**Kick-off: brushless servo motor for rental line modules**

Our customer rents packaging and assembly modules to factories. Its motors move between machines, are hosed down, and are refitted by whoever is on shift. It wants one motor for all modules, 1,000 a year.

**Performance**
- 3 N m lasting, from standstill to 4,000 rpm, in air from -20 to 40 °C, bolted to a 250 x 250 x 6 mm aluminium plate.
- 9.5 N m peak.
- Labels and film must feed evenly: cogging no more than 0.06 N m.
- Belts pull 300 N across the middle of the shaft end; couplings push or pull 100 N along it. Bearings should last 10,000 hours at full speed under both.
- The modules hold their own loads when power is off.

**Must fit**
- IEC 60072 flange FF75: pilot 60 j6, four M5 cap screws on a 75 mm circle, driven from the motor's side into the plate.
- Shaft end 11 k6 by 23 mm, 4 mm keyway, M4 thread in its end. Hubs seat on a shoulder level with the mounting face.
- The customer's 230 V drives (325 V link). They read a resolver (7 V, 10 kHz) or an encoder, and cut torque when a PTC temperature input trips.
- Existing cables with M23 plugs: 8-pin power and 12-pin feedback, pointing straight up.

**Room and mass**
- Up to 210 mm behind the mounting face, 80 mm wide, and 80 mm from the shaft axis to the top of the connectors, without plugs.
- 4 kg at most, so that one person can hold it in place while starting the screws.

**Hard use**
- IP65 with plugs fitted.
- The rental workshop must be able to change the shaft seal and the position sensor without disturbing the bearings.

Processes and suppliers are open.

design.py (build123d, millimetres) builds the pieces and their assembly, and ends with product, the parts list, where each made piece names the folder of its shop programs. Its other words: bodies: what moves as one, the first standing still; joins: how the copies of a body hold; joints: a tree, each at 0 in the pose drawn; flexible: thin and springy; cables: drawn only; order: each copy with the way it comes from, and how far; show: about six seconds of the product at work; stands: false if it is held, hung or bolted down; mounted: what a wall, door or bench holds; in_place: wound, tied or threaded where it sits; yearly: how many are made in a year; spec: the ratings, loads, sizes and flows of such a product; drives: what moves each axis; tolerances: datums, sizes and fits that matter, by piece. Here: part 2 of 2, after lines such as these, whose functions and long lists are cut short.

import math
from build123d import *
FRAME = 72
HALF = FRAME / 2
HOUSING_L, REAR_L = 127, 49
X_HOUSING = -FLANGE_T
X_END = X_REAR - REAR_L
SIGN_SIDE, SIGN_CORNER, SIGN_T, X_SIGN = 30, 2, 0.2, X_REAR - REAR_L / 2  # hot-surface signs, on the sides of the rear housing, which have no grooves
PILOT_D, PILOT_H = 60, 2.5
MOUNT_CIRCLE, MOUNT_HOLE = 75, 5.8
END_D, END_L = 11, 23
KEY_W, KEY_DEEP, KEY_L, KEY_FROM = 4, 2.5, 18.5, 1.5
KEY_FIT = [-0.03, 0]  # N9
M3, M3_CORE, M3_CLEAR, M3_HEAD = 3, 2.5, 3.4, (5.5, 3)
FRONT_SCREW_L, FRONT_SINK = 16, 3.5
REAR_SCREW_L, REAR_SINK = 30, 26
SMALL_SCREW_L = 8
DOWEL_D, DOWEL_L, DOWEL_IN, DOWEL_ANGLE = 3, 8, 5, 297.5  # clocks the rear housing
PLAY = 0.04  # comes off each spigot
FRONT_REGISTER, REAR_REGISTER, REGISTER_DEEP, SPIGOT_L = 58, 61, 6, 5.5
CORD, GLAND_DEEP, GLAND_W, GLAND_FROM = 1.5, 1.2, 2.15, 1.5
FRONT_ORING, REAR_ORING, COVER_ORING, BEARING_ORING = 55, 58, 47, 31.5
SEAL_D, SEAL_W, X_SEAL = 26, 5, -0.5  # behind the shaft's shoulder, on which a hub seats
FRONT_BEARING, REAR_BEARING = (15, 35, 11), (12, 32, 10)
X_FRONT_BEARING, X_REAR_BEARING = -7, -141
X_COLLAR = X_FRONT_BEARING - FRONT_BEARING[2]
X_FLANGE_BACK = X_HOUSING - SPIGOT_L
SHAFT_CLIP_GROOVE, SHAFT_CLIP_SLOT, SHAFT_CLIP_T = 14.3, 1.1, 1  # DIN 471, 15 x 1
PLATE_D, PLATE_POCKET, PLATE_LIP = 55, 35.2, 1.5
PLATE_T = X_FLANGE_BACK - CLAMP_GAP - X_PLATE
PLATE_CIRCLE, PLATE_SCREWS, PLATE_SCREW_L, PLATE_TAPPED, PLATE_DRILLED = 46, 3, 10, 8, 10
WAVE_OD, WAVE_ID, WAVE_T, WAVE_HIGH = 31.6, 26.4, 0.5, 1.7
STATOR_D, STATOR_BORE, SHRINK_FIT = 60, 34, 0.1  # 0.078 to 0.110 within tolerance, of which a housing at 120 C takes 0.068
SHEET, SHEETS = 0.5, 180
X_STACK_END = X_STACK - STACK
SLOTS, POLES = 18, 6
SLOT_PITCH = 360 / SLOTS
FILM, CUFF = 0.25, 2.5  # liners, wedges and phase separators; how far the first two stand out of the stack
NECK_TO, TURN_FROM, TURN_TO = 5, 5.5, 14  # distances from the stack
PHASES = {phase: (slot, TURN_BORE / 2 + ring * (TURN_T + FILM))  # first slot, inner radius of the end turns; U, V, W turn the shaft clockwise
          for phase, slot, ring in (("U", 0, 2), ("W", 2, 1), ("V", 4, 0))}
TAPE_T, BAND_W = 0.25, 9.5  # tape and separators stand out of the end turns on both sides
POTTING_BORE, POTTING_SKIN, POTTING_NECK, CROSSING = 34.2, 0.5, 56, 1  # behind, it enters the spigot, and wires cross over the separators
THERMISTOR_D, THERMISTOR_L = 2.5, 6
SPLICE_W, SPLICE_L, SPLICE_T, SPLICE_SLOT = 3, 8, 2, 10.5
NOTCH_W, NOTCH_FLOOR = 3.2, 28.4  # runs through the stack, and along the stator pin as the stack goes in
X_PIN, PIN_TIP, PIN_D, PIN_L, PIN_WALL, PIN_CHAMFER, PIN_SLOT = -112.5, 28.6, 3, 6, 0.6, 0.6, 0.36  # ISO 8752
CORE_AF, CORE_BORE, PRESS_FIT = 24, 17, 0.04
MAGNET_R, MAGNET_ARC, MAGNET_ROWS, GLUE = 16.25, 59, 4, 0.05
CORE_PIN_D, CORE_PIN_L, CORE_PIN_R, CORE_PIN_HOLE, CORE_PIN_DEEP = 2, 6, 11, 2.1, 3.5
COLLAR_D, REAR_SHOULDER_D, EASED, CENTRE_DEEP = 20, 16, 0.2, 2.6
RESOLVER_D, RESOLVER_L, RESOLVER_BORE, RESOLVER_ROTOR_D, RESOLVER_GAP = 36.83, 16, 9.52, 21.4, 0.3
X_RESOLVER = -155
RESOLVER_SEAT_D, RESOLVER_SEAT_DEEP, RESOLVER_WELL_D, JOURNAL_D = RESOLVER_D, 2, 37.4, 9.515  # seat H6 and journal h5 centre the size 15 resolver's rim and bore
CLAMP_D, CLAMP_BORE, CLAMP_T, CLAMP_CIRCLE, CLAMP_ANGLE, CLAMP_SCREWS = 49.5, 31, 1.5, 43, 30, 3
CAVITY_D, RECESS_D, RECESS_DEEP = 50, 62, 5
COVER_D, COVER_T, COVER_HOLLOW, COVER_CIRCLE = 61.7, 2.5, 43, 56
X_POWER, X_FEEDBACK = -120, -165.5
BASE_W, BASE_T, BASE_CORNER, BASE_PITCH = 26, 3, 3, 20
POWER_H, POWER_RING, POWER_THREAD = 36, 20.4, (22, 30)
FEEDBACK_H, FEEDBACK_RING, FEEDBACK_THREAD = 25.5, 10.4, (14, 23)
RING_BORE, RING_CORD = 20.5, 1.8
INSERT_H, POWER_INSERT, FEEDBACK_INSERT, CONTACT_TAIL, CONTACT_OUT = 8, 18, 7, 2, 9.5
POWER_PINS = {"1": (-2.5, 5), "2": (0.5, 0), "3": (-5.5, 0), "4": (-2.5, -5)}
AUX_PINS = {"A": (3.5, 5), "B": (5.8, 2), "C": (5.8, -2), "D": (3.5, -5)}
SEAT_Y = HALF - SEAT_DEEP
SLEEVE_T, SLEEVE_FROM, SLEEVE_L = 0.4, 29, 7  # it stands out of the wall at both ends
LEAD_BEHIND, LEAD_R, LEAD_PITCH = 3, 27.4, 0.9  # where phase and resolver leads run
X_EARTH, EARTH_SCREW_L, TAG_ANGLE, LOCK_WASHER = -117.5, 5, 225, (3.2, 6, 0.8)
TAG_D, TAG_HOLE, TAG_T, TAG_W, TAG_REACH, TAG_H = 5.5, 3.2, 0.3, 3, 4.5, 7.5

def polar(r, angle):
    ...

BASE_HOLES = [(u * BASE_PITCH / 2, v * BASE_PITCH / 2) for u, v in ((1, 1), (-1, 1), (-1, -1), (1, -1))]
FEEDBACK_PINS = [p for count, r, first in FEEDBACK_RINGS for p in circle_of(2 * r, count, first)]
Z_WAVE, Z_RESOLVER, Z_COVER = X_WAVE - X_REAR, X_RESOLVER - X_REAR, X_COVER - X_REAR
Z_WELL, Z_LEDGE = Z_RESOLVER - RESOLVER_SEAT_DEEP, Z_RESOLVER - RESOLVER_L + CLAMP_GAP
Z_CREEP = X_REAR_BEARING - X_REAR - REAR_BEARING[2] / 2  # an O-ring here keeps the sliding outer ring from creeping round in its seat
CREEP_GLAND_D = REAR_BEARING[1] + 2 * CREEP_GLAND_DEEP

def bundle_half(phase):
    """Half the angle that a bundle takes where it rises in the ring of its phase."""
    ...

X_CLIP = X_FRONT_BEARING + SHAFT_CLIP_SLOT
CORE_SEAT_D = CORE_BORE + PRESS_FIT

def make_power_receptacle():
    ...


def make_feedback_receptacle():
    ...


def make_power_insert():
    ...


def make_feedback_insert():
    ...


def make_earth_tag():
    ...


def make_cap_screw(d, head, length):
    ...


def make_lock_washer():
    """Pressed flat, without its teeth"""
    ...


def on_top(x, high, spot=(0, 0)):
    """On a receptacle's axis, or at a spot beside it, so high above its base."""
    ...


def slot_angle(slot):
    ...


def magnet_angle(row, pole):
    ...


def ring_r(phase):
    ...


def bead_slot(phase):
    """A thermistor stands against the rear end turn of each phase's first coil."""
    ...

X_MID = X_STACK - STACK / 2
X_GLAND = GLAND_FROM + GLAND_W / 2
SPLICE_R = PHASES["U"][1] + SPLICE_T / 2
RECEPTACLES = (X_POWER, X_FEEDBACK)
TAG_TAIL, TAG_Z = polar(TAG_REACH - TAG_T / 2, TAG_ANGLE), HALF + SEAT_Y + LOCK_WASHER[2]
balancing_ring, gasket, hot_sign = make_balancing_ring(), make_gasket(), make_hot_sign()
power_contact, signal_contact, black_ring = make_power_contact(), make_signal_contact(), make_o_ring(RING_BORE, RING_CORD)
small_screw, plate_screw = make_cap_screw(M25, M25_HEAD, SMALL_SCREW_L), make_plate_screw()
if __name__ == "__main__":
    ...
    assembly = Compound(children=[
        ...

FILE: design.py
        Pos(X_EARTH, 0, HALF + SEAT_Y) * make_lock_washer(),  # Earth lock washer-1
        Pos(X_EARTH, 0, TAG_Z) * Rot(0, 0, TAG_ANGLE) * make_earth_tag(),  # Earth tag-1
        Pos(X_EARTH, 0, TAG_Z + TAG_T) * make_cap_screw(M3, M3_HEAD, EARTH_SCREW_L),  # Earth screw-1
        *[Pos(x, 0, HALF + SEAT_Y) * gasket for x in RECEPTACLES],  # Gasket
        on_top(X_POWER, 0) * make_power_receptacle(),  # Power receptacle-1
        on_top(X_POWER, POWER_INSERT) * make_power_insert(),  # Power insert-1
        *[on_top(X_POWER, POWER_INSERT, p) * power_contact for p in POWER_PINS.values()],  # Power contact
        *[on_top(X_POWER, POWER_INSERT, p) * signal_contact for p in AUX_PINS.values()],  # Auxiliary contact
        on_top(X_FEEDBACK, 0) * make_feedback_receptacle(),  # Feedback receptacle-1
        on_top(X_FEEDBACK, FEEDBACK_INSERT) * make_feedback_insert(),  # Feedback insert-1
        *[on_top(X_FEEDBACK, FEEDBACK_INSERT, p) * signal_contact for p in FEEDBACK_PINS],  # Feedback contact
        *[on_top(x, high) * black_ring for x, high in zip(RECEPTACLES, (POWER_RING, FEEDBACK_RING))],  # Receptacle ring
        *[on_top(x, BASE_T, p) * small_screw for x in RECEPTACLES for p in BASE_HOLES],  # Receptacle screw
    ])

# ---------------------------------------------------------------- the product

def copies(name, count):
    return [f"{name}-{k + 1}" for k in range(count)]


def in_stator(behind, slot, r):
    """A point so far behind the stack, at a slot's angle and a radius."""
    y, z = polar(r, slot_angle(slot))
    return [X_STACK_END - behind, y, HALF + z]


def along_ring(slot, way=1, back=0):
    """The direction round the stator at a slot, leaning to the rear by back."""
    y, z = polar(way, slot_angle(slot) + 90)
    return [-back, y, z]


def tail(x, level, spot):
    """The crimp end of a contact."""
    return [x + spot[0], spot[1], FRAME + level - CONTACT_TAIL]


def wire(d, colour, *points):
    return {"d": d, "finish": colour, "through": [["stator", p, way] for p, way in points]}


def in_slot(y, behind=LEAD_BEHIND):
    """Where a lead passes the housing's wall."""
    return [X_STACK_END - behind, y, FRAME - 3], TOP


def outward(slot, lean=0):
    """The direction away from the axis at a slot, leaning round the stator by lean degrees."""
    return [0, *polar(1, slot_angle(slot) + lean)]


def round_stator(behind, slot, way, r=LEAD_R):
    """Where a lead runs round the coils."""
    return in_stator(behind, slot, r), along_ring(slot, way)


def resolver_lead(k, colour):
    """From the top of the resolver up to its contact."""
    start = [X_RESOLVER - RESOLVER_L / 2, (k - (len(RESOLVER_LEADS) - 1) / 2) * LEAD_PITCH, HALF + RESOLVER_D / 2]
    return wire(SIGNAL_LEAD, f"{colour} plastic", (start, TOP), (tail(X_FEEDBACK, FEEDBACK_INSERT, FEEDBACK_PINS[k]), TOP))


def link(phase, slot):
    """The winding wire from the coil that ends at this slot to the next of its phase."""
    clear = bundle_half(phase) / SLOT_PITCH
    return wire(WINDING_WIRE, "copper", *[round_stator(TURN_FROM + 2, s, 1, ring_r(phase)) for s in (slot + clear, slot + 1.5, slot + 3 - clear)])


def to_star(phase, slot, way, side):
    """The end of a phase, led in a sleeve over the separators into the star splice."""
    y, z = polar(SPLICE_R + side, slot_angle(SPLICE_SLOT))
    run = along_ring(SPLICE_SLOT, way)
    end = [X_STACK_END - OVER_TURNS, y - run[1] * SPLICE_L / 2, HALF + z - run[2] * SPLICE_L / 2]
    return wire(SLEEVED_WIRE, "white plastic", (in_stator(TURN_TO, slot, ring_r(phase)), along_ring(slot, way, 0.6)),
                round_stator(OVER_TURNS, slot + way / 2, way, ring_r(phase)), (end, run))


def at_bead(phase, way, side=0):
    """Where a lead leaves a thermistor (BACK) or reaches it (FRONT)."""
    return in_stator(TURN_FROM + THERMISTOR_L, bead_slot(phase), ring_r(phase) + side), way


def ptc_lead(*points):
    return wire(SIGNAL_LEAD, "blue plastic", *points)


TOP, FRONT, BACK = [0, 0, 1], [1, 0, 0], [-1, 0, 0]
PHASE_LEAD, SIGNAL_LEAD, WINDING_WIRE, SLEEVED_WIRE = 1.5, 0.8, 0.7, 1
OVER_TURNS = NECK_TO + BAND_W + CROSSING / 2
RESOLVER_LEADS = ("#e8b0b0", "#f0e8b0", "red", "black", "yellow", "blue")  # R1, R2, S1, S3, S2, S4
STATOR_SHEETS, CORES = copies("Stator lamination", SHEETS), copies("Rotor core", MAGNET_ROWS)
LINERS, WEDGES, CORE_PINS = copies("Slot liner", SLOTS), copies("Slot wedge", SLOTS), copies("Core pin", MAGNET_ROWS - 1)
MAGNETS = {f"Rotor magnet {('north', 'south')[pole % 2]}-{(row * POLES + pole) // 2 + 1}": (row, pole) for row in range(MAGNET_ROWS) for pole in range(POLES)}
POTTINGS = ["Front potting-1", "Rear potting-1"]
COILS = {f"Stator coil {phase}-{k + 1}": first + k * 2 * SLOTS // POLES for phase, (first, _) in PHASES.items() for k in range(POLES // 2)}
FRONT_RINGS = ["Front bearing inner ring-1", "Front bearing outer ring-1"]
REAR_RINGS = ["Rear bearing inner ring-1", "Rear bearing outer ring-1"]
POWER_UNIT = ["Power receptacle-1", "Power insert-1", *copies("Power contact", len(POWER_PINS)), *copies("Auxiliary contact", len(AUX_PINS))]
FEEDBACK_UNIT = ["Feedback receptacle-1", "Feedback insert-1", *copies("Feedback contact", len(FEEDBACK_PINS))]
POWER_NAME = "M23 power receptacle, straight, flanged, 8 pins, 630 V 30 A"
FEEDBACK_NAME = "M23 signal receptacle, straight, flanged, 12 pins, 160 V 7 A"
RESOLVER_NAME = "frameless resolver, size 15, 7 V 10 kHz, ratio 0.5"
COIL = {"bought": "enamelled copper wire 0.63 mm, class 200, 40 turns", "material": "copper", "finish": "copper", "grams": 32}
FKM = {"material": "rubber FKM", "finish": "black rubber"}
BLACK, PAPER = "#21180f paint", "#efe8d2 plastic"

product = {
    "name": "Brushless servo motor, 72 mm frame",
    "yearly": 1000,
    "pieces": {
        # The flange's face and pilot, all joint faces and the receptacles' seats are masked, and stay bare; one finish a piece
        "Housing": {"folder": "housing", "material": "aluminium 6061-T6", "finish": BLACK},  # 6061 bears the shrink fit at the hollows
        "Front flange": {"folder": "front_flange", "material": "aluminium 6061-T6", "finish": BLACK},
        "Rear housing": {"folder": "rear_housing", "material": "aluminium 6063-T6", "finish": BLACK},
        "Rear cover": {"folder": "rear_cover", "material": "aluminium 6061-T6", "finish": BLACK},
        "Shaft": {"folder": "shaft", "material": "steel C45", "finish": "bright steel"},
        "Stator lamination": {"folder": "stator_lamination", "material": "electrical steel M400-50A", "finish": "steel"},
        "Rotor core": {"folder": "rotor_core", "material": "steel C45", "finish": "steel"},
        "Slot liner": {"folder": "slot_liner", "material": "aramid paper", "finish": PAPER, "flexible": True},
        "Slot wedge": {"folder": "slot_wedge", "material": "aramid paper", "finish": PAPER, "flexible": True},
        "Bearing plate": {"folder": "bearing_plate", "material": "steel C45", "finish": "blackened steel"},
        "Balancing ring": {"folder": "balancing_ring", "material": "brass C360", "finish": "brass"},
        "Resolver clamp": {"folder": "resolver_clamp", "material": "stainless spring steel 301", "finish": "stainless steel"},
        "Gasket": {"folder": "gasket", "material": "silicone", "finish": "black rubber"},
        **{f"Stator coil {phase}": COIL for phase in PHASES},
        **{f"{ring} phase separator": {"bought": f"aramid paper tape {FILM} x {BAND_W} mm, class H", "material": "aramid paper", "finish": PAPER, "grams": 0.3}
           for ring in ("Outer", "Inner")},
        "End-turn tape": {"bought": f"glass cloth tape {BAND_W} mm, class H", "material": "glass cloth", "finish": "#e6dcb8 plastic", "grams": 0.8},
        **{f"{end} potting": {"bought": "filled epoxy potting resin, 1.2 W/mK, class H", "material": "epoxy resin", "finish": "#3a2418 plastic", "grams": grams}
           for end, grams in (("Front", 32), ("Rear", 33))},
        "Lead sleeve": {"bought": f"silicone-coated glass sleeving 7 mm, {SLEEVE_L} long", "material": "glass cloth", "finish": "#e6dcb8 plastic", "grams": 0.15},
        "Stator pin": {"bought": f"slotted spring pin ISO 8752 {PIN_D} x {PIN_L}, heavy duty, 6.32 kN", "material": "spring steel", "finish": "oiled spring steel", "grams": 0.2},
        "Thermistor": {"bought": "PTC thermistor 150 C, one bead of a triplet to DIN 44082", "material": "ceramic", "finish": "blue plastic", "grams": 0.2},
        "Star splice": {"bought": "insulated crimp splice 1.5 mm2", "material": "copper", "finish": "white plastic", "grams": 0.3},
        **{f"Rotor magnet {pole}": {"bought": f"neodymium bread-loaf magnet N42UH, R16.25 x 4.2 x 22.4, 59 degrees, magnetised through its height, {pole} pole outward",
                                    "material": "neodymium", "finish": "nickel", "grams": 9} for pole in ("north", "south")},
        "Core pin": {"bought": f"ISO2338 {CORE_PIN_D}x{CORE_PIN_L}"},
        "Rotor wrap": {"bought": "glass banding tape with epoxy resin, class H", "material": "glass cloth", "finish": "#8a7a3c plastic", "grams": 4},
        # Both bearings are sealed with FKM lips, of clearance C3, and filled with polyurea grease for 150 C
        "Front bearing inner ring": {"bought": "BEARING 6202"},
        "Front bearing outer ring": {"bought": "BEARING 6202"},
        "Rear bearing inner ring": {"bought": "BEARING 6201"},
        "Rear bearing outer ring": {"bought": "BEARING 6201"},
        "Shaft circlip": {"bought": "shaft circlip DIN 471 15 x 1, groove 14.3 x 1.1", "material": "spring steel", "finish": "blackened spring steel", "grams": 0.7, "flexible": True},
        "Wave washer": {"bought": "wave spring washer for bearing 6201, 31.6 x 26.4 x 0.5, free height 3.2, 100 N at 1.7", "material": "spring steel", "finish": "bright steel", "grams": 0.9, "flexible": True},
        "Shaft seal": {"bought": "rotary shaft seal 15 x 26 x 5, type AS, FKM, greased between its lips", "material": "rubber FKM", "finish": "#2a120c rubber", "grams": 4},
        "Flange O-ring": {"bought": f"ORING {FRONT_ORING}x{CORD}", **FKM},
        "Rear O-ring": {"bought": f"ORING {REAR_ORING}x{CORD}", **FKM},
        "Cover O-ring": {"bought": f"ORING {COVER_ORING}x{CORD}", **FKM},
        "Bearing O-ring": {"bought": f"ORING {BEARING_ORING}x{CORD}", **FKM},
        "Receptacle ring": {"bought": f"ORING {RING_BORE}x{RING_CORD}", **FKM},
        "Resolver stator": {"bought": RESOLVER_NAME, "material": "steel", "finish": "steel", "grams": 62},
        "Resolver rotor": {"bought": RESOLVER_NAME, "material": "steel", "finish": "steel", "grams": 28},
        "Resolver washer": {"bought": "ISO7089 M8"},
        "Resolver nut": {"bought": "ISO4032 M8x1"},
        "Power receptacle": {"bought": POWER_NAME, "material": "brass", "finish": "nickel", "grams": 55},
        "Power insert": {"bought": POWER_NAME, "material": "PBT-GF30 V0", "finish": "#7a2e14 plastic", "grams": 3.5},
        "Power contact": {"bought": POWER_NAME, "material": "brass", "finish": "gold", "grams": 0.8},
        "Auxiliary contact": {"bought": POWER_NAME, "material": "brass", "finish": "gold", "grams": 0.3},
        "Feedback receptacle": {"bought": FEEDBACK_NAME, "material": "brass", "finish": "nickel", "grams": 25},
        "Feedback insert": {"bought": FEEDBACK_NAME, "material": "PBT-GF30 V0", "finish": "#d8cfa8 plastic", "grams": 3.5},
        "Feedback contact": {"bought": FEEDBACK_NAME, "material": "brass", "finish": "gold", "grams": 0.3},
        "Earth tag": {"bought": "solder tag M3, tail bent up 90 deg", "material": "brass", "finish": "tin", "grams": 0.11},
        "Earth lock washer": {"bought": "serrated lock washer DIN 6798 A 3.2", "material": "spring steel", "finish": "zinc steel", "grams": 0.06},
        "Earth screw": {"bought": f"ISO4762 M3x{EARTH_SCREW_L}", "finish": "zinc steel"},
        # The screws below and the resolver nut go in with medium thread lock: M3 at 1.1 N m (bearing plate 0.6), M2.5 at 0.45 (resolver clamp 0.3), the nut at 4.
        "Flange screw": {"bought": f"ISO4762 M3x{FRONT_SCREW_L}"},
        "Rear housing screw": {"bought": f"ISO4762 M3x{REAR_SCREW_L}", "finish": "zinc steel"},
        "Bearing plate screw": {"bought": f"ISO10642 M3x{PLATE_SCREW_L}"},
        **{f"{name} screw": {"bought": f"ISO4762 M2.5x{SMALL_SCREW_L}", "finish": "stainless steel"} for name in ("Cover", "Clamp", "Receptacle")},
        "Dowel": {"bought": f"ISO2338 {DOWEL_D}x{DOWEL_L}"},
        "Hot-surface sign": {"bought": f"hot-surface warning sign ISO 7010 W017, {SIGN_SIDE} mm, printed anodised aluminium foil, silicone adhesive for 180 C",
                             "material": "aluminium", "finish": "#f5c400 paint", "grams": 0.2},
    },
    "bodies": {
        "stator": ["Housing-1"],
        "rotor": ["Shaft-1", *CORES, *CORE_PINS, *MAGNETS, "Rotor wrap-1", *copies("Balancing ring", 2), FRONT_RINGS[0], REAR_RINGS[0],
                  "Shaft circlip-1", "Resolver rotor-1", "Resolver washer-1", "Resolver nut-1"],
    },
    "joins": [
        *[[a, b, "glue"] for a, b in zip(STATOR_SHEETS, STATOR_SHEETS[1:])],  # bonding varnish on the strip
        *[[sheet, "Housing-1", "press"] for sheet in STATOR_SHEETS],  # shrunk in, with the housing at 160 C
        *[[part, "Shaft-1", "press"] for part in (*CORES, *copies("Balancing ring", 2), FRONT_RINGS[0], REAR_RINGS[0])],  # all put on warm
        *[[pin, core, "glue"] for pin, core in zip(CORE_PINS, CORES)],
        *[[magnet, CORES[row], "glue"] for magnet, (row, _) in MAGNETS.items()],
        *[["Rotor wrap-1", magnet, "glue"] for magnet in MAGNETS],
        *[[liner, STATOR_SHEETS[SHEETS // 2], "glue"] for liner in LINERS],
        *[[coil, parts[(first + side) % SLOTS], "glue"] for coil, first in COILS.items() for side in (0, SLOTS // POLES) for parts in (LINERS, WEDGES)],
        *[[band, f"Stator coil {phase}-1", "glue"] for name, phase in (("End-turn tape", "U"), ("Outer phase separator", "U"), ("Inner phase separator", "W"))
          for band in copies(name, 2)],
        *[[potting, part, "glue"] for potting, tape in zip(POTTINGS, copies("End-turn tape", 2)) for part in (tape, "Housing-1")],
        *[[bead, f"Stator coil {phase}-1", "tie"] for bead, phase in zip(copies("Thermistor", len(PHASES)), PHASES)],
        ["Star splice-1", POTTINGS[1], "glue"], ["Lead sleeve-1", "Housing-1", "glue"],
        *[[sign, "Rear housing-1", "glue"] for sign in copies("Hot-surface sign", 2)],
        ["Shaft seal-1", "Front flange-1", "press"], ["Dowel-1", "Housing-1", "press"], ["Stator pin-1", "Housing-1", "press"],
        *[[part, unit[1], "press"] for unit in (POWER_UNIT, FEEDBACK_UNIT) for part in (unit[0], *unit[2:])],
        ["Bearing O-ring-1", REAR_RINGS[1], "press"],  # greased, and only friction: 20 to 50 N, which the wave washer overcomes
    ],
    "joints": [{"name": "shaft", "type": "hinge", "on": "stator", "moves": "rotor", "at": [0, 0, HALF], "axis": FRONT}],
    # 0.81 N m an ampere cold and 0.75 hot, 1.8 ohm a phase cold; 49 V per 1,000 rpm leaves room for 4,000 rpm on a 230 V drive.
    # On a black 250 x 250 x 6 plate it sheds 1.9 W/K. 3 N m at stall loses 120 W: in air at 40 C the housing reaches 103 C and the winding 119.
    "drives": [{"joint": "shaft", "by": ["Stator coil V-1", "Rotor wrap-1"], "rated": 3, "peak": 9.5, "speed": 24000, "brake": False}],
    # Supply: three phases from the drive's 325 V link, 4 A lasting and 13 A peak, on power pins 1 (U), 4 (V) and 3 (W), by 0.75 mm2 leads.
    # Earth: power pin 2 to the tag on the housing. Three thermistors in series, one on each phase: pins A and B, to the drive's PTC input. C and D stay free: no brake.
    # Resolver: 7 V, 10 kHz, 50 mA from the drive on feedback pins 1 and 2; cosine on 3 and 4, sine on 5 and 6, to its resolver input.
    # The drive, in its own cabinet, holds the fuses and the stop circuit.
    # The phase leads leave slots 3, 7 and 5, a third of a pole pair apart; the potting holds them up to the sleeve.
    # Under its receptacle each lead has 50 mm more, twisted up; its crimped contact latches into the keyed insert; drawn straight
    "cables": [
        wire(PHASE_LEAD, "brown plastic", (in_stator(LEAD_BEHIND, 3, 26), outward(3, 70)), round_stator(LEAD_BEHIND - 1, 3.7, 1), in_slot(2.2, LEAD_BEHIND - 1.2),
             (tail(X_POWER, POWER_INSERT, POWER_PINS["1"]), TOP)),
        wire(PHASE_LEAD, "black plastic", (in_stator(LEAD_BEHIND, 7, 24.7), outward(7, -45)), round_stator(LEAD_BEHIND / 2, 6.1, -1), round_stator(LEAD_BEHIND / 2, 5.3, -1),
             in_slot(-2.2, LEAD_BEHIND / 2), (tail(X_POWER, POWER_INSERT, POWER_PINS["4"]), TOP)),
        wire(PHASE_LEAD, "grey plastic", (in_stator(LEAD_BEHIND, 5, 25.3), outward(5, -40)), in_slot(-1.4), (tail(X_POWER, POWER_INSERT, POWER_PINS["3"]), TOP)),
        wire(PHASE_LEAD, "#8fb820 plastic", ([X_EARTH + TAG_TAIL[0], TAG_TAIL[1], TAG_Z + TAG_H], TOP), (tail(X_POWER, POWER_INSERT, POWER_PINS["2"]), TOP)),
        ptc_lead(at_bead("U", BACK, 0.5), round_stator(TURN_TO, 4, 1, ring_r("U")), (in_stator(NECK_TO + 1, 4.3, ring_r("U")), FRONT), in_slot(1.6, LEAD_BEHIND + 0.4),
                 (tail(X_POWER, POWER_INSERT, AUX_PINS["A"]), TOP)),
        ptc_lead(at_bead("U", BACK, -0.5), *[round_stator(OVER_TURNS, slot, 1, ring_r("V")) for slot in (4.6, 6, 7.2)], at_bead("V", FRONT, -0.5)),
        ptc_lead(at_bead("V", BACK, 0.5), *[round_stator(OVER_TURNS, slot, -1, ring_r("W")) for slot in (7.2, 6.3)], at_bead("W", FRONT, -0.5)),
        ptc_lead(at_bead("W", BACK, 0.5), round_stator(OVER_TURNS, 5.2, -1, PHASES["U"][1]), (in_stator(NECK_TO + 1, 4.5, ring_r("U")), FRONT), in_slot(0.4, LEAD_BEHIND + 0.4),
                 (tail(X_POWER, POWER_INSERT, AUX_PINS["B"]), TOP)),
        *[link(phase, first + slot) for phase, (first, _) in PHASES.items() for slot in (9, 15)],
        to_star("U", 8.5, 1, 0.5), to_star("W", 8.4, 1, -0.5), to_star("V", 12.8, -1, 0),
        *[resolver_lead(k, colour) for k, colour in enumerate(RESOLVER_LEADS)],
    ],
    "order": [
        {"put": ["Housing-1"]},
        {"put": ["Dowel-1"], "from": BACK, "travel": 10},
        {"put": ["Stator pin-1"], "from": TOP, "travel": 12},
        {"group": "wound stator", "steps": [
            {"put": STATOR_SHEETS[:1]},
            *[{"put": [sheet], "from": BACK, "travel": 2} for sheet in STATOR_SHEETS[1:]],
            {"put": LINERS, "from": BACK, "travel": 97},
            {"put": WEDGES, "from": BACK, "travel": 97},  # each goes in with its coil side, before the end turns are formed
            {"put": copies("Stator coil U", POLES // 2), "in_place": "wound"},
            {"put": copies("Outer phase separator", 2), "in_place": "wound"},
            {"put": copies("Stator coil W", POLES // 2), "in_place": "wound"},
            {"put": copies("Inner phase separator", 2), "in_place": "wound"},
            {"put": copies("Stator coil V", POLES // 2), "in_place": "wound"},
            {"put": copies("Thermistor", len(PHASES)), "from": BACK, "travel": 12},
            {"put": ["Star splice-1"], "from": BACK, "travel": 5},
            {"put": copies("End-turn tape", 2), "in_place": "wound"}]},
        {"put": ["@wound stator"], "from": BACK, "travel": 122},
        {"put": ["Lead sleeve-1"], "from": TOP, "travel": 10},
        {"put": POTTINGS, "in_place": "poured"},  # under vacuum, round a mandrel and between two plugs, so that it fills the slots too
        {"group": "flange", "steps": [
            {"put": ["Front flange-1"]},
            {"put": FRONT_RINGS, "from": BACK, "travel": 18},
            {"put": ["Bearing plate-1"], "from": BACK, "travel": 8},
            {"put": copies("Bearing plate screw", PLATE_SCREWS), "from": BACK, "travel": 12},
            {"put": ["Flange O-ring-1"], "from": BACK, "travel": 12}]},
        {"group": "rotor", "steps": [
            {"put": ["Shaft-1"]},
            {"put": ["Balancing ring-1"], "from": BACK, "travel": 154},
            {"group": "cores", "steps": [
                {"put": CORES[:1]}, *[{"put": [part], "from": BACK, "travel": 5} for pair in zip(CORE_PINS, CORES[1:]) for part in pair]]},
            {"put": ["@cores"], "from": BACK, "travel": 154},
            {"put": ["Balancing ring-2"], "from": BACK, "travel": 154},
            *[{"put": [magnet], "from": [0, *polar(1, magnet_angle(*place))], "travel": 15} for magnet, place in MAGNETS.items()],
            {"put": ["Rotor wrap-1"], "in_place": "wound"},
            {"put": REAR_RINGS, "from": BACK, "travel": 45},
            {"put": ["@flange"], "from": FRONT, "travel": 50},
            {"put": ["Shaft circlip-1"], "from": FRONT, "travel": 32}]},
        {"put": ["@rotor"], "from": FRONT, "travel": 177},
        {"put": copies("Flange screw", 4), "from": FRONT, "travel": 25},
        {"group": "rear end", "steps": [
            {"put": ["Rear housing-1"]},
            {"put": ["Wave washer-1"], "from": FRONT, "travel": 22},
            {"put": ["Bearing O-ring-1"], "from": FRONT, "travel": 15},
            {"put": ["Rear O-ring-1"], "from": FRONT, "travel": 8}]},
        {"put": ["@rear end"], "from": BACK, "travel": 50},
        {"put": copies("Rear housing screw", 4), "from": BACK, "travel": 60},
        {"put": ["Resolver stator-1", "Resolver rotor-1"], "from": BACK, "travel": 36},
        {"put": ["Resolver washer-1"], "from": BACK, "travel": 20},
        {"put": ["Resolver nut-1"], "from": BACK, "travel": 20},
        {"put": ["Resolver clamp-1"], "from": BACK, "travel": 20},
        {"put": copies("Clamp screw", CLAMP_SCREWS), "from": BACK, "travel": 28},
        {"put": ["Earth lock washer-1"], "from": TOP, "travel": 10},
        {"put": ["Earth tag-1"], "from": TOP, "travel": 10},
        {"put": ["Earth screw-1"], "from": TOP, "travel": 12},
        {"put": copies("Gasket", 2), "from": TOP, "travel": 10},
        {"put": POWER_UNIT, "from": TOP, "travel": 15},
        {"put": FEEDBACK_UNIT, "from": TOP, "travel": 15},
        {"put": copies("Receptacle screw", 8), "from": TOP, "travel": 45},
        {"put": copies("Receptacle ring", 2), "from": TOP, "travel": 20},
        {"group": "cover", "steps": [{"put": ["Rear cover-1"]}, {"put": ["Cover O-ring-1"], "from": FRONT, "travel": 8}]},
        {"put": ["@cover"], "from": BACK, "travel": 15},
        {"put": copies("Cover screw", 4), "from": BACK, "travel": 15},
        {"put": ["Shaft seal-1"], "from": FRONT, "travel": 30},  # sprung lip outward, over a tapered fitting sleeve that covers keyway and shoulder
        *[{"put": [sign], "from": [0, side, 0], "travel": 10} for sign, side in zip(copies("Hot-surface sign", 2), (1, -1))],
    ],
    "show": [
        {"move": {"shaft": 90}, "seconds": 0.8}, {"move": {"shaft": -90}, "seconds": 1},
        {"move": {"shaft": 1080}, "seconds": 2.6, "steady": True}, {"move": {"shaft": 720}, "seconds": 1.6},
    ],
    "spec": {
        "grams": 3600,
        "size": [END_L - X_END, FRAME + 2 * SIGN_T, FRAME + POWER_H],
        "volts": 230, "watts": 1300, "ip": 65, "rpm": 4000, "celsius": [-20, 120],  # the housing, from a cold start to full load
        "mates": [["Front flange-1", f"PCD {MOUNT_CIRCLE}"]],
        "loads": [{"on": "Shaft-1", "newtons": 300, "way": [0, 0, -1], "at": [END_L / 2, 0, HALF]},
                  {"on": "Shaft-1", "newtons": 100, "way": BACK, "at": [END_L, 0, HALF]},
                  {"joint": "shaft", "newton_metres": 9.5}],
    },
    "tolerances": {
        "Shaft": {"general": "ISO 2768-mK", "datums": [[FRONT_BEARING[0] / 2, 0, X_COLLAR + 5], [COLLAR_D / 2 - 1, 0, X_COLLAR]], "features": [
            {"at": [0, END_D / 2, END_L / 2], "size": [0, 0.012], "position": 0.02, "ra": 0.8},  # IEC 60072 allows 0.035 of run-out; k6, which starts at +0.001
            {"at": [END_D / 2 - KEY_DEEP / 2, 0, KEY_FROM], "size": KEY_FIT},  # the keyway's width
            {"at": [FRONT_BEARING[0] / 2, 0, X_COLLAR + 5], "size": [0, 0.009], "ra": 0.4},  # k5 here and below, likewise
            {"at": [REAR_BEARING[0] / 2, 0, X_REAR_BEARING - 5], "size": [0, 0.009], "position": 0.015, "ra": 0.4},
            {"at": [CORE_SEAT_D / 2, 0, X_MID], "size": "h5", "position": 0.02},
            {"at": [JOURNAL_D / 2, 0, X_RESOLVER - 8], "size": "h5", "position": 0.02},
            {"at": [(SHAFT_CLIP_GROOVE + FRONT_BEARING[0]) / 4, 0, X_CLIP], "place": 0.05},
            {"at": [REAR_SHOULDER_D / 2 - 1, 0, X_REAR_BEARING], "place": 0.05}]},
        "Front flange": {"general": "ISO 2768-mK", "datums": [[HALF - 3, 0, 0], [PILOT_D / 2, 0, 1]], "features": [
            {"at": [PILOT_D / 2, 0, 1], "size": [-0.007, 0.012]},  # j6
            {"at": [FRONT_BEARING[1] / 2, 0, X_COLLAR + 5], "size": "JS6", "position": 0.04, "ra": 0.8},
            {"at": [(FRONT_REGISTER - PLAY) / 2, 0, X_HOUSING - 1], "size": "h7", "position": 0.04},
            {"at": [FRONT_REGISTER / 2 - GLAND_DEEP, 0, X_HOUSING - X_GLAND], "size": "h9"},
            {"at": [SEAL_D / 2, 0, X_SEAL - SEAL_W / 2], "size": "H8", "position": 0.05, "ra": 1.6},  # DIN 3760
            {"at": [SEAL_D / 2 - 0.5, 0, X_SEAL - SEAL_W], "place": 0.05},
            {"at": [FRONT_BEARING[1] / 2 - 1, 0, X_FRONT_BEARING], "place": 0.025},
            {"at": [PLATE_CIRCLE / 2, 0, X_FLANGE_BACK], "place": 0.025},
            {"at": [HALF - 3, 0, X_HOUSING], "place": 0.05}]},
        "Bearing plate": {"general": "ISO 2768-mK", "datums": [[PLATE_CIRCLE / 2, 0, PLATE_T], [PLATE_POCKET / 2, 0, PLATE_LIP + 0.5]], "features": [
            {"at": [PLATE_POCKET / 2, 0, PLATE_LIP + 0.5], "size": "H11"},
            {"at": [PLATE_POCKET / 2 - 1, 0, PLATE_LIP], "place": 0.025}]},
        "Housing": {"general": "ISO 2768-mK", "datums": [[HALF - 3, 0, -HOUSING_L], [STATOR_D / 2, 0, -HOUSING_L / 2]], "features": [
            {"at": [STATOR_D / 2, 0, -HOUSING_L / 2], "size": "JS6", "ra": 1.6},
            {"at": [FRONT_REGISTER / 2, 0, -3], "size": "H7", "position": 0.02},
            {"at": [REAR_REGISTER / 2, 0, 3 - HOUSING_L], "size": "H7", "position": 0.02},
            {"at": [HALF - 3, 0, 0], "place": 0.05}]},
        "Rear housing": {"general": "ISO 2768-mK", "datums": [[HALF - 3, 0, 0], [(REAR_REGISTER - PLAY) / 2, 0, 1]], "features": [
            {"at": [(REAR_REGISTER - PLAY) / 2, 0, 1], "size": "h7"},
            {"at": [REAR_BEARING[1] / 2, 0, Z_WAVE + 3], "size": "H6", "position": 0.02, "ra": 0.8},
            {"at": [RESOLVER_SEAT_D / 2, 0, Z_RESOLVER - 1], "size": "H6", "position": 0.02},
            {"at": [REAR_REGISTER / 2 - GLAND_DEEP, 0, X_GLAND], "size": "h9"},
            {"at": [CREEP_GLAND_D / 2, 0, Z_CREEP], "size": "H9"},
            {"at": [CAVITY_D / 2, 0, Z_COVER + X_GLAND], "size": "H8", "ra": 1.6},
            {"at": [RECESS_D / 2, 0, Z_COVER - 2], "size": "H11"},
            {"at": [RESOLVER_SEAT_D / 2 - 2, 0, Z_RESOLVER], "place": 0.05},
            {"at": [CLAMP_CIRCLE / 2, 0, Z_LEDGE], "place": 0.05},
            {"at": [WAVE_ID / 2 + 1, 0, Z_WAVE], "place": 0.05}]},
        "Rear cover": {"general": "ISO 2768-mK", "datums": [[0, COVER_CIRCLE / 2, 0], [(CAVITY_D - PLAY) / 2, 0, 1]], "features": [
            {"at": [(CAVITY_D - PLAY) / 2, 0, 1], "size": "h8"},
            {"at": [CAVITY_D / 2 - GLAND_DEEP, 0, X_GLAND], "size": "h9"},
            {"at": [0, COVER_D / 2, -1], "size": "h11"}]},
        "Stator lamination": {"general": "ISO 2768-mK", "datums": [[0, -NOTCH_FLOOR, 0], [(STATOR_D + SHRINK_FIT) / 2, 0, SHEET / 2]], "features": [
            {"at": [(STATOR_D + SHRINK_FIT) / 2, 0, SHEET / 2], "size": "h5"}]},  # ground as a bonded stack
        **{name: {"general": "ISO 2768-mK", "datums": [[CORE_BORE / 2 + 2, 0, 0], [CORE_BORE / 2, 0, 2]], "features": [{"at": [CORE_BORE / 2, 0, 2], "size": "H6"}]}
           for name in ("Rotor core", "Balancing ring")},
    },
    "stands": False,
    "mounted": ["Front flange-1"],
}
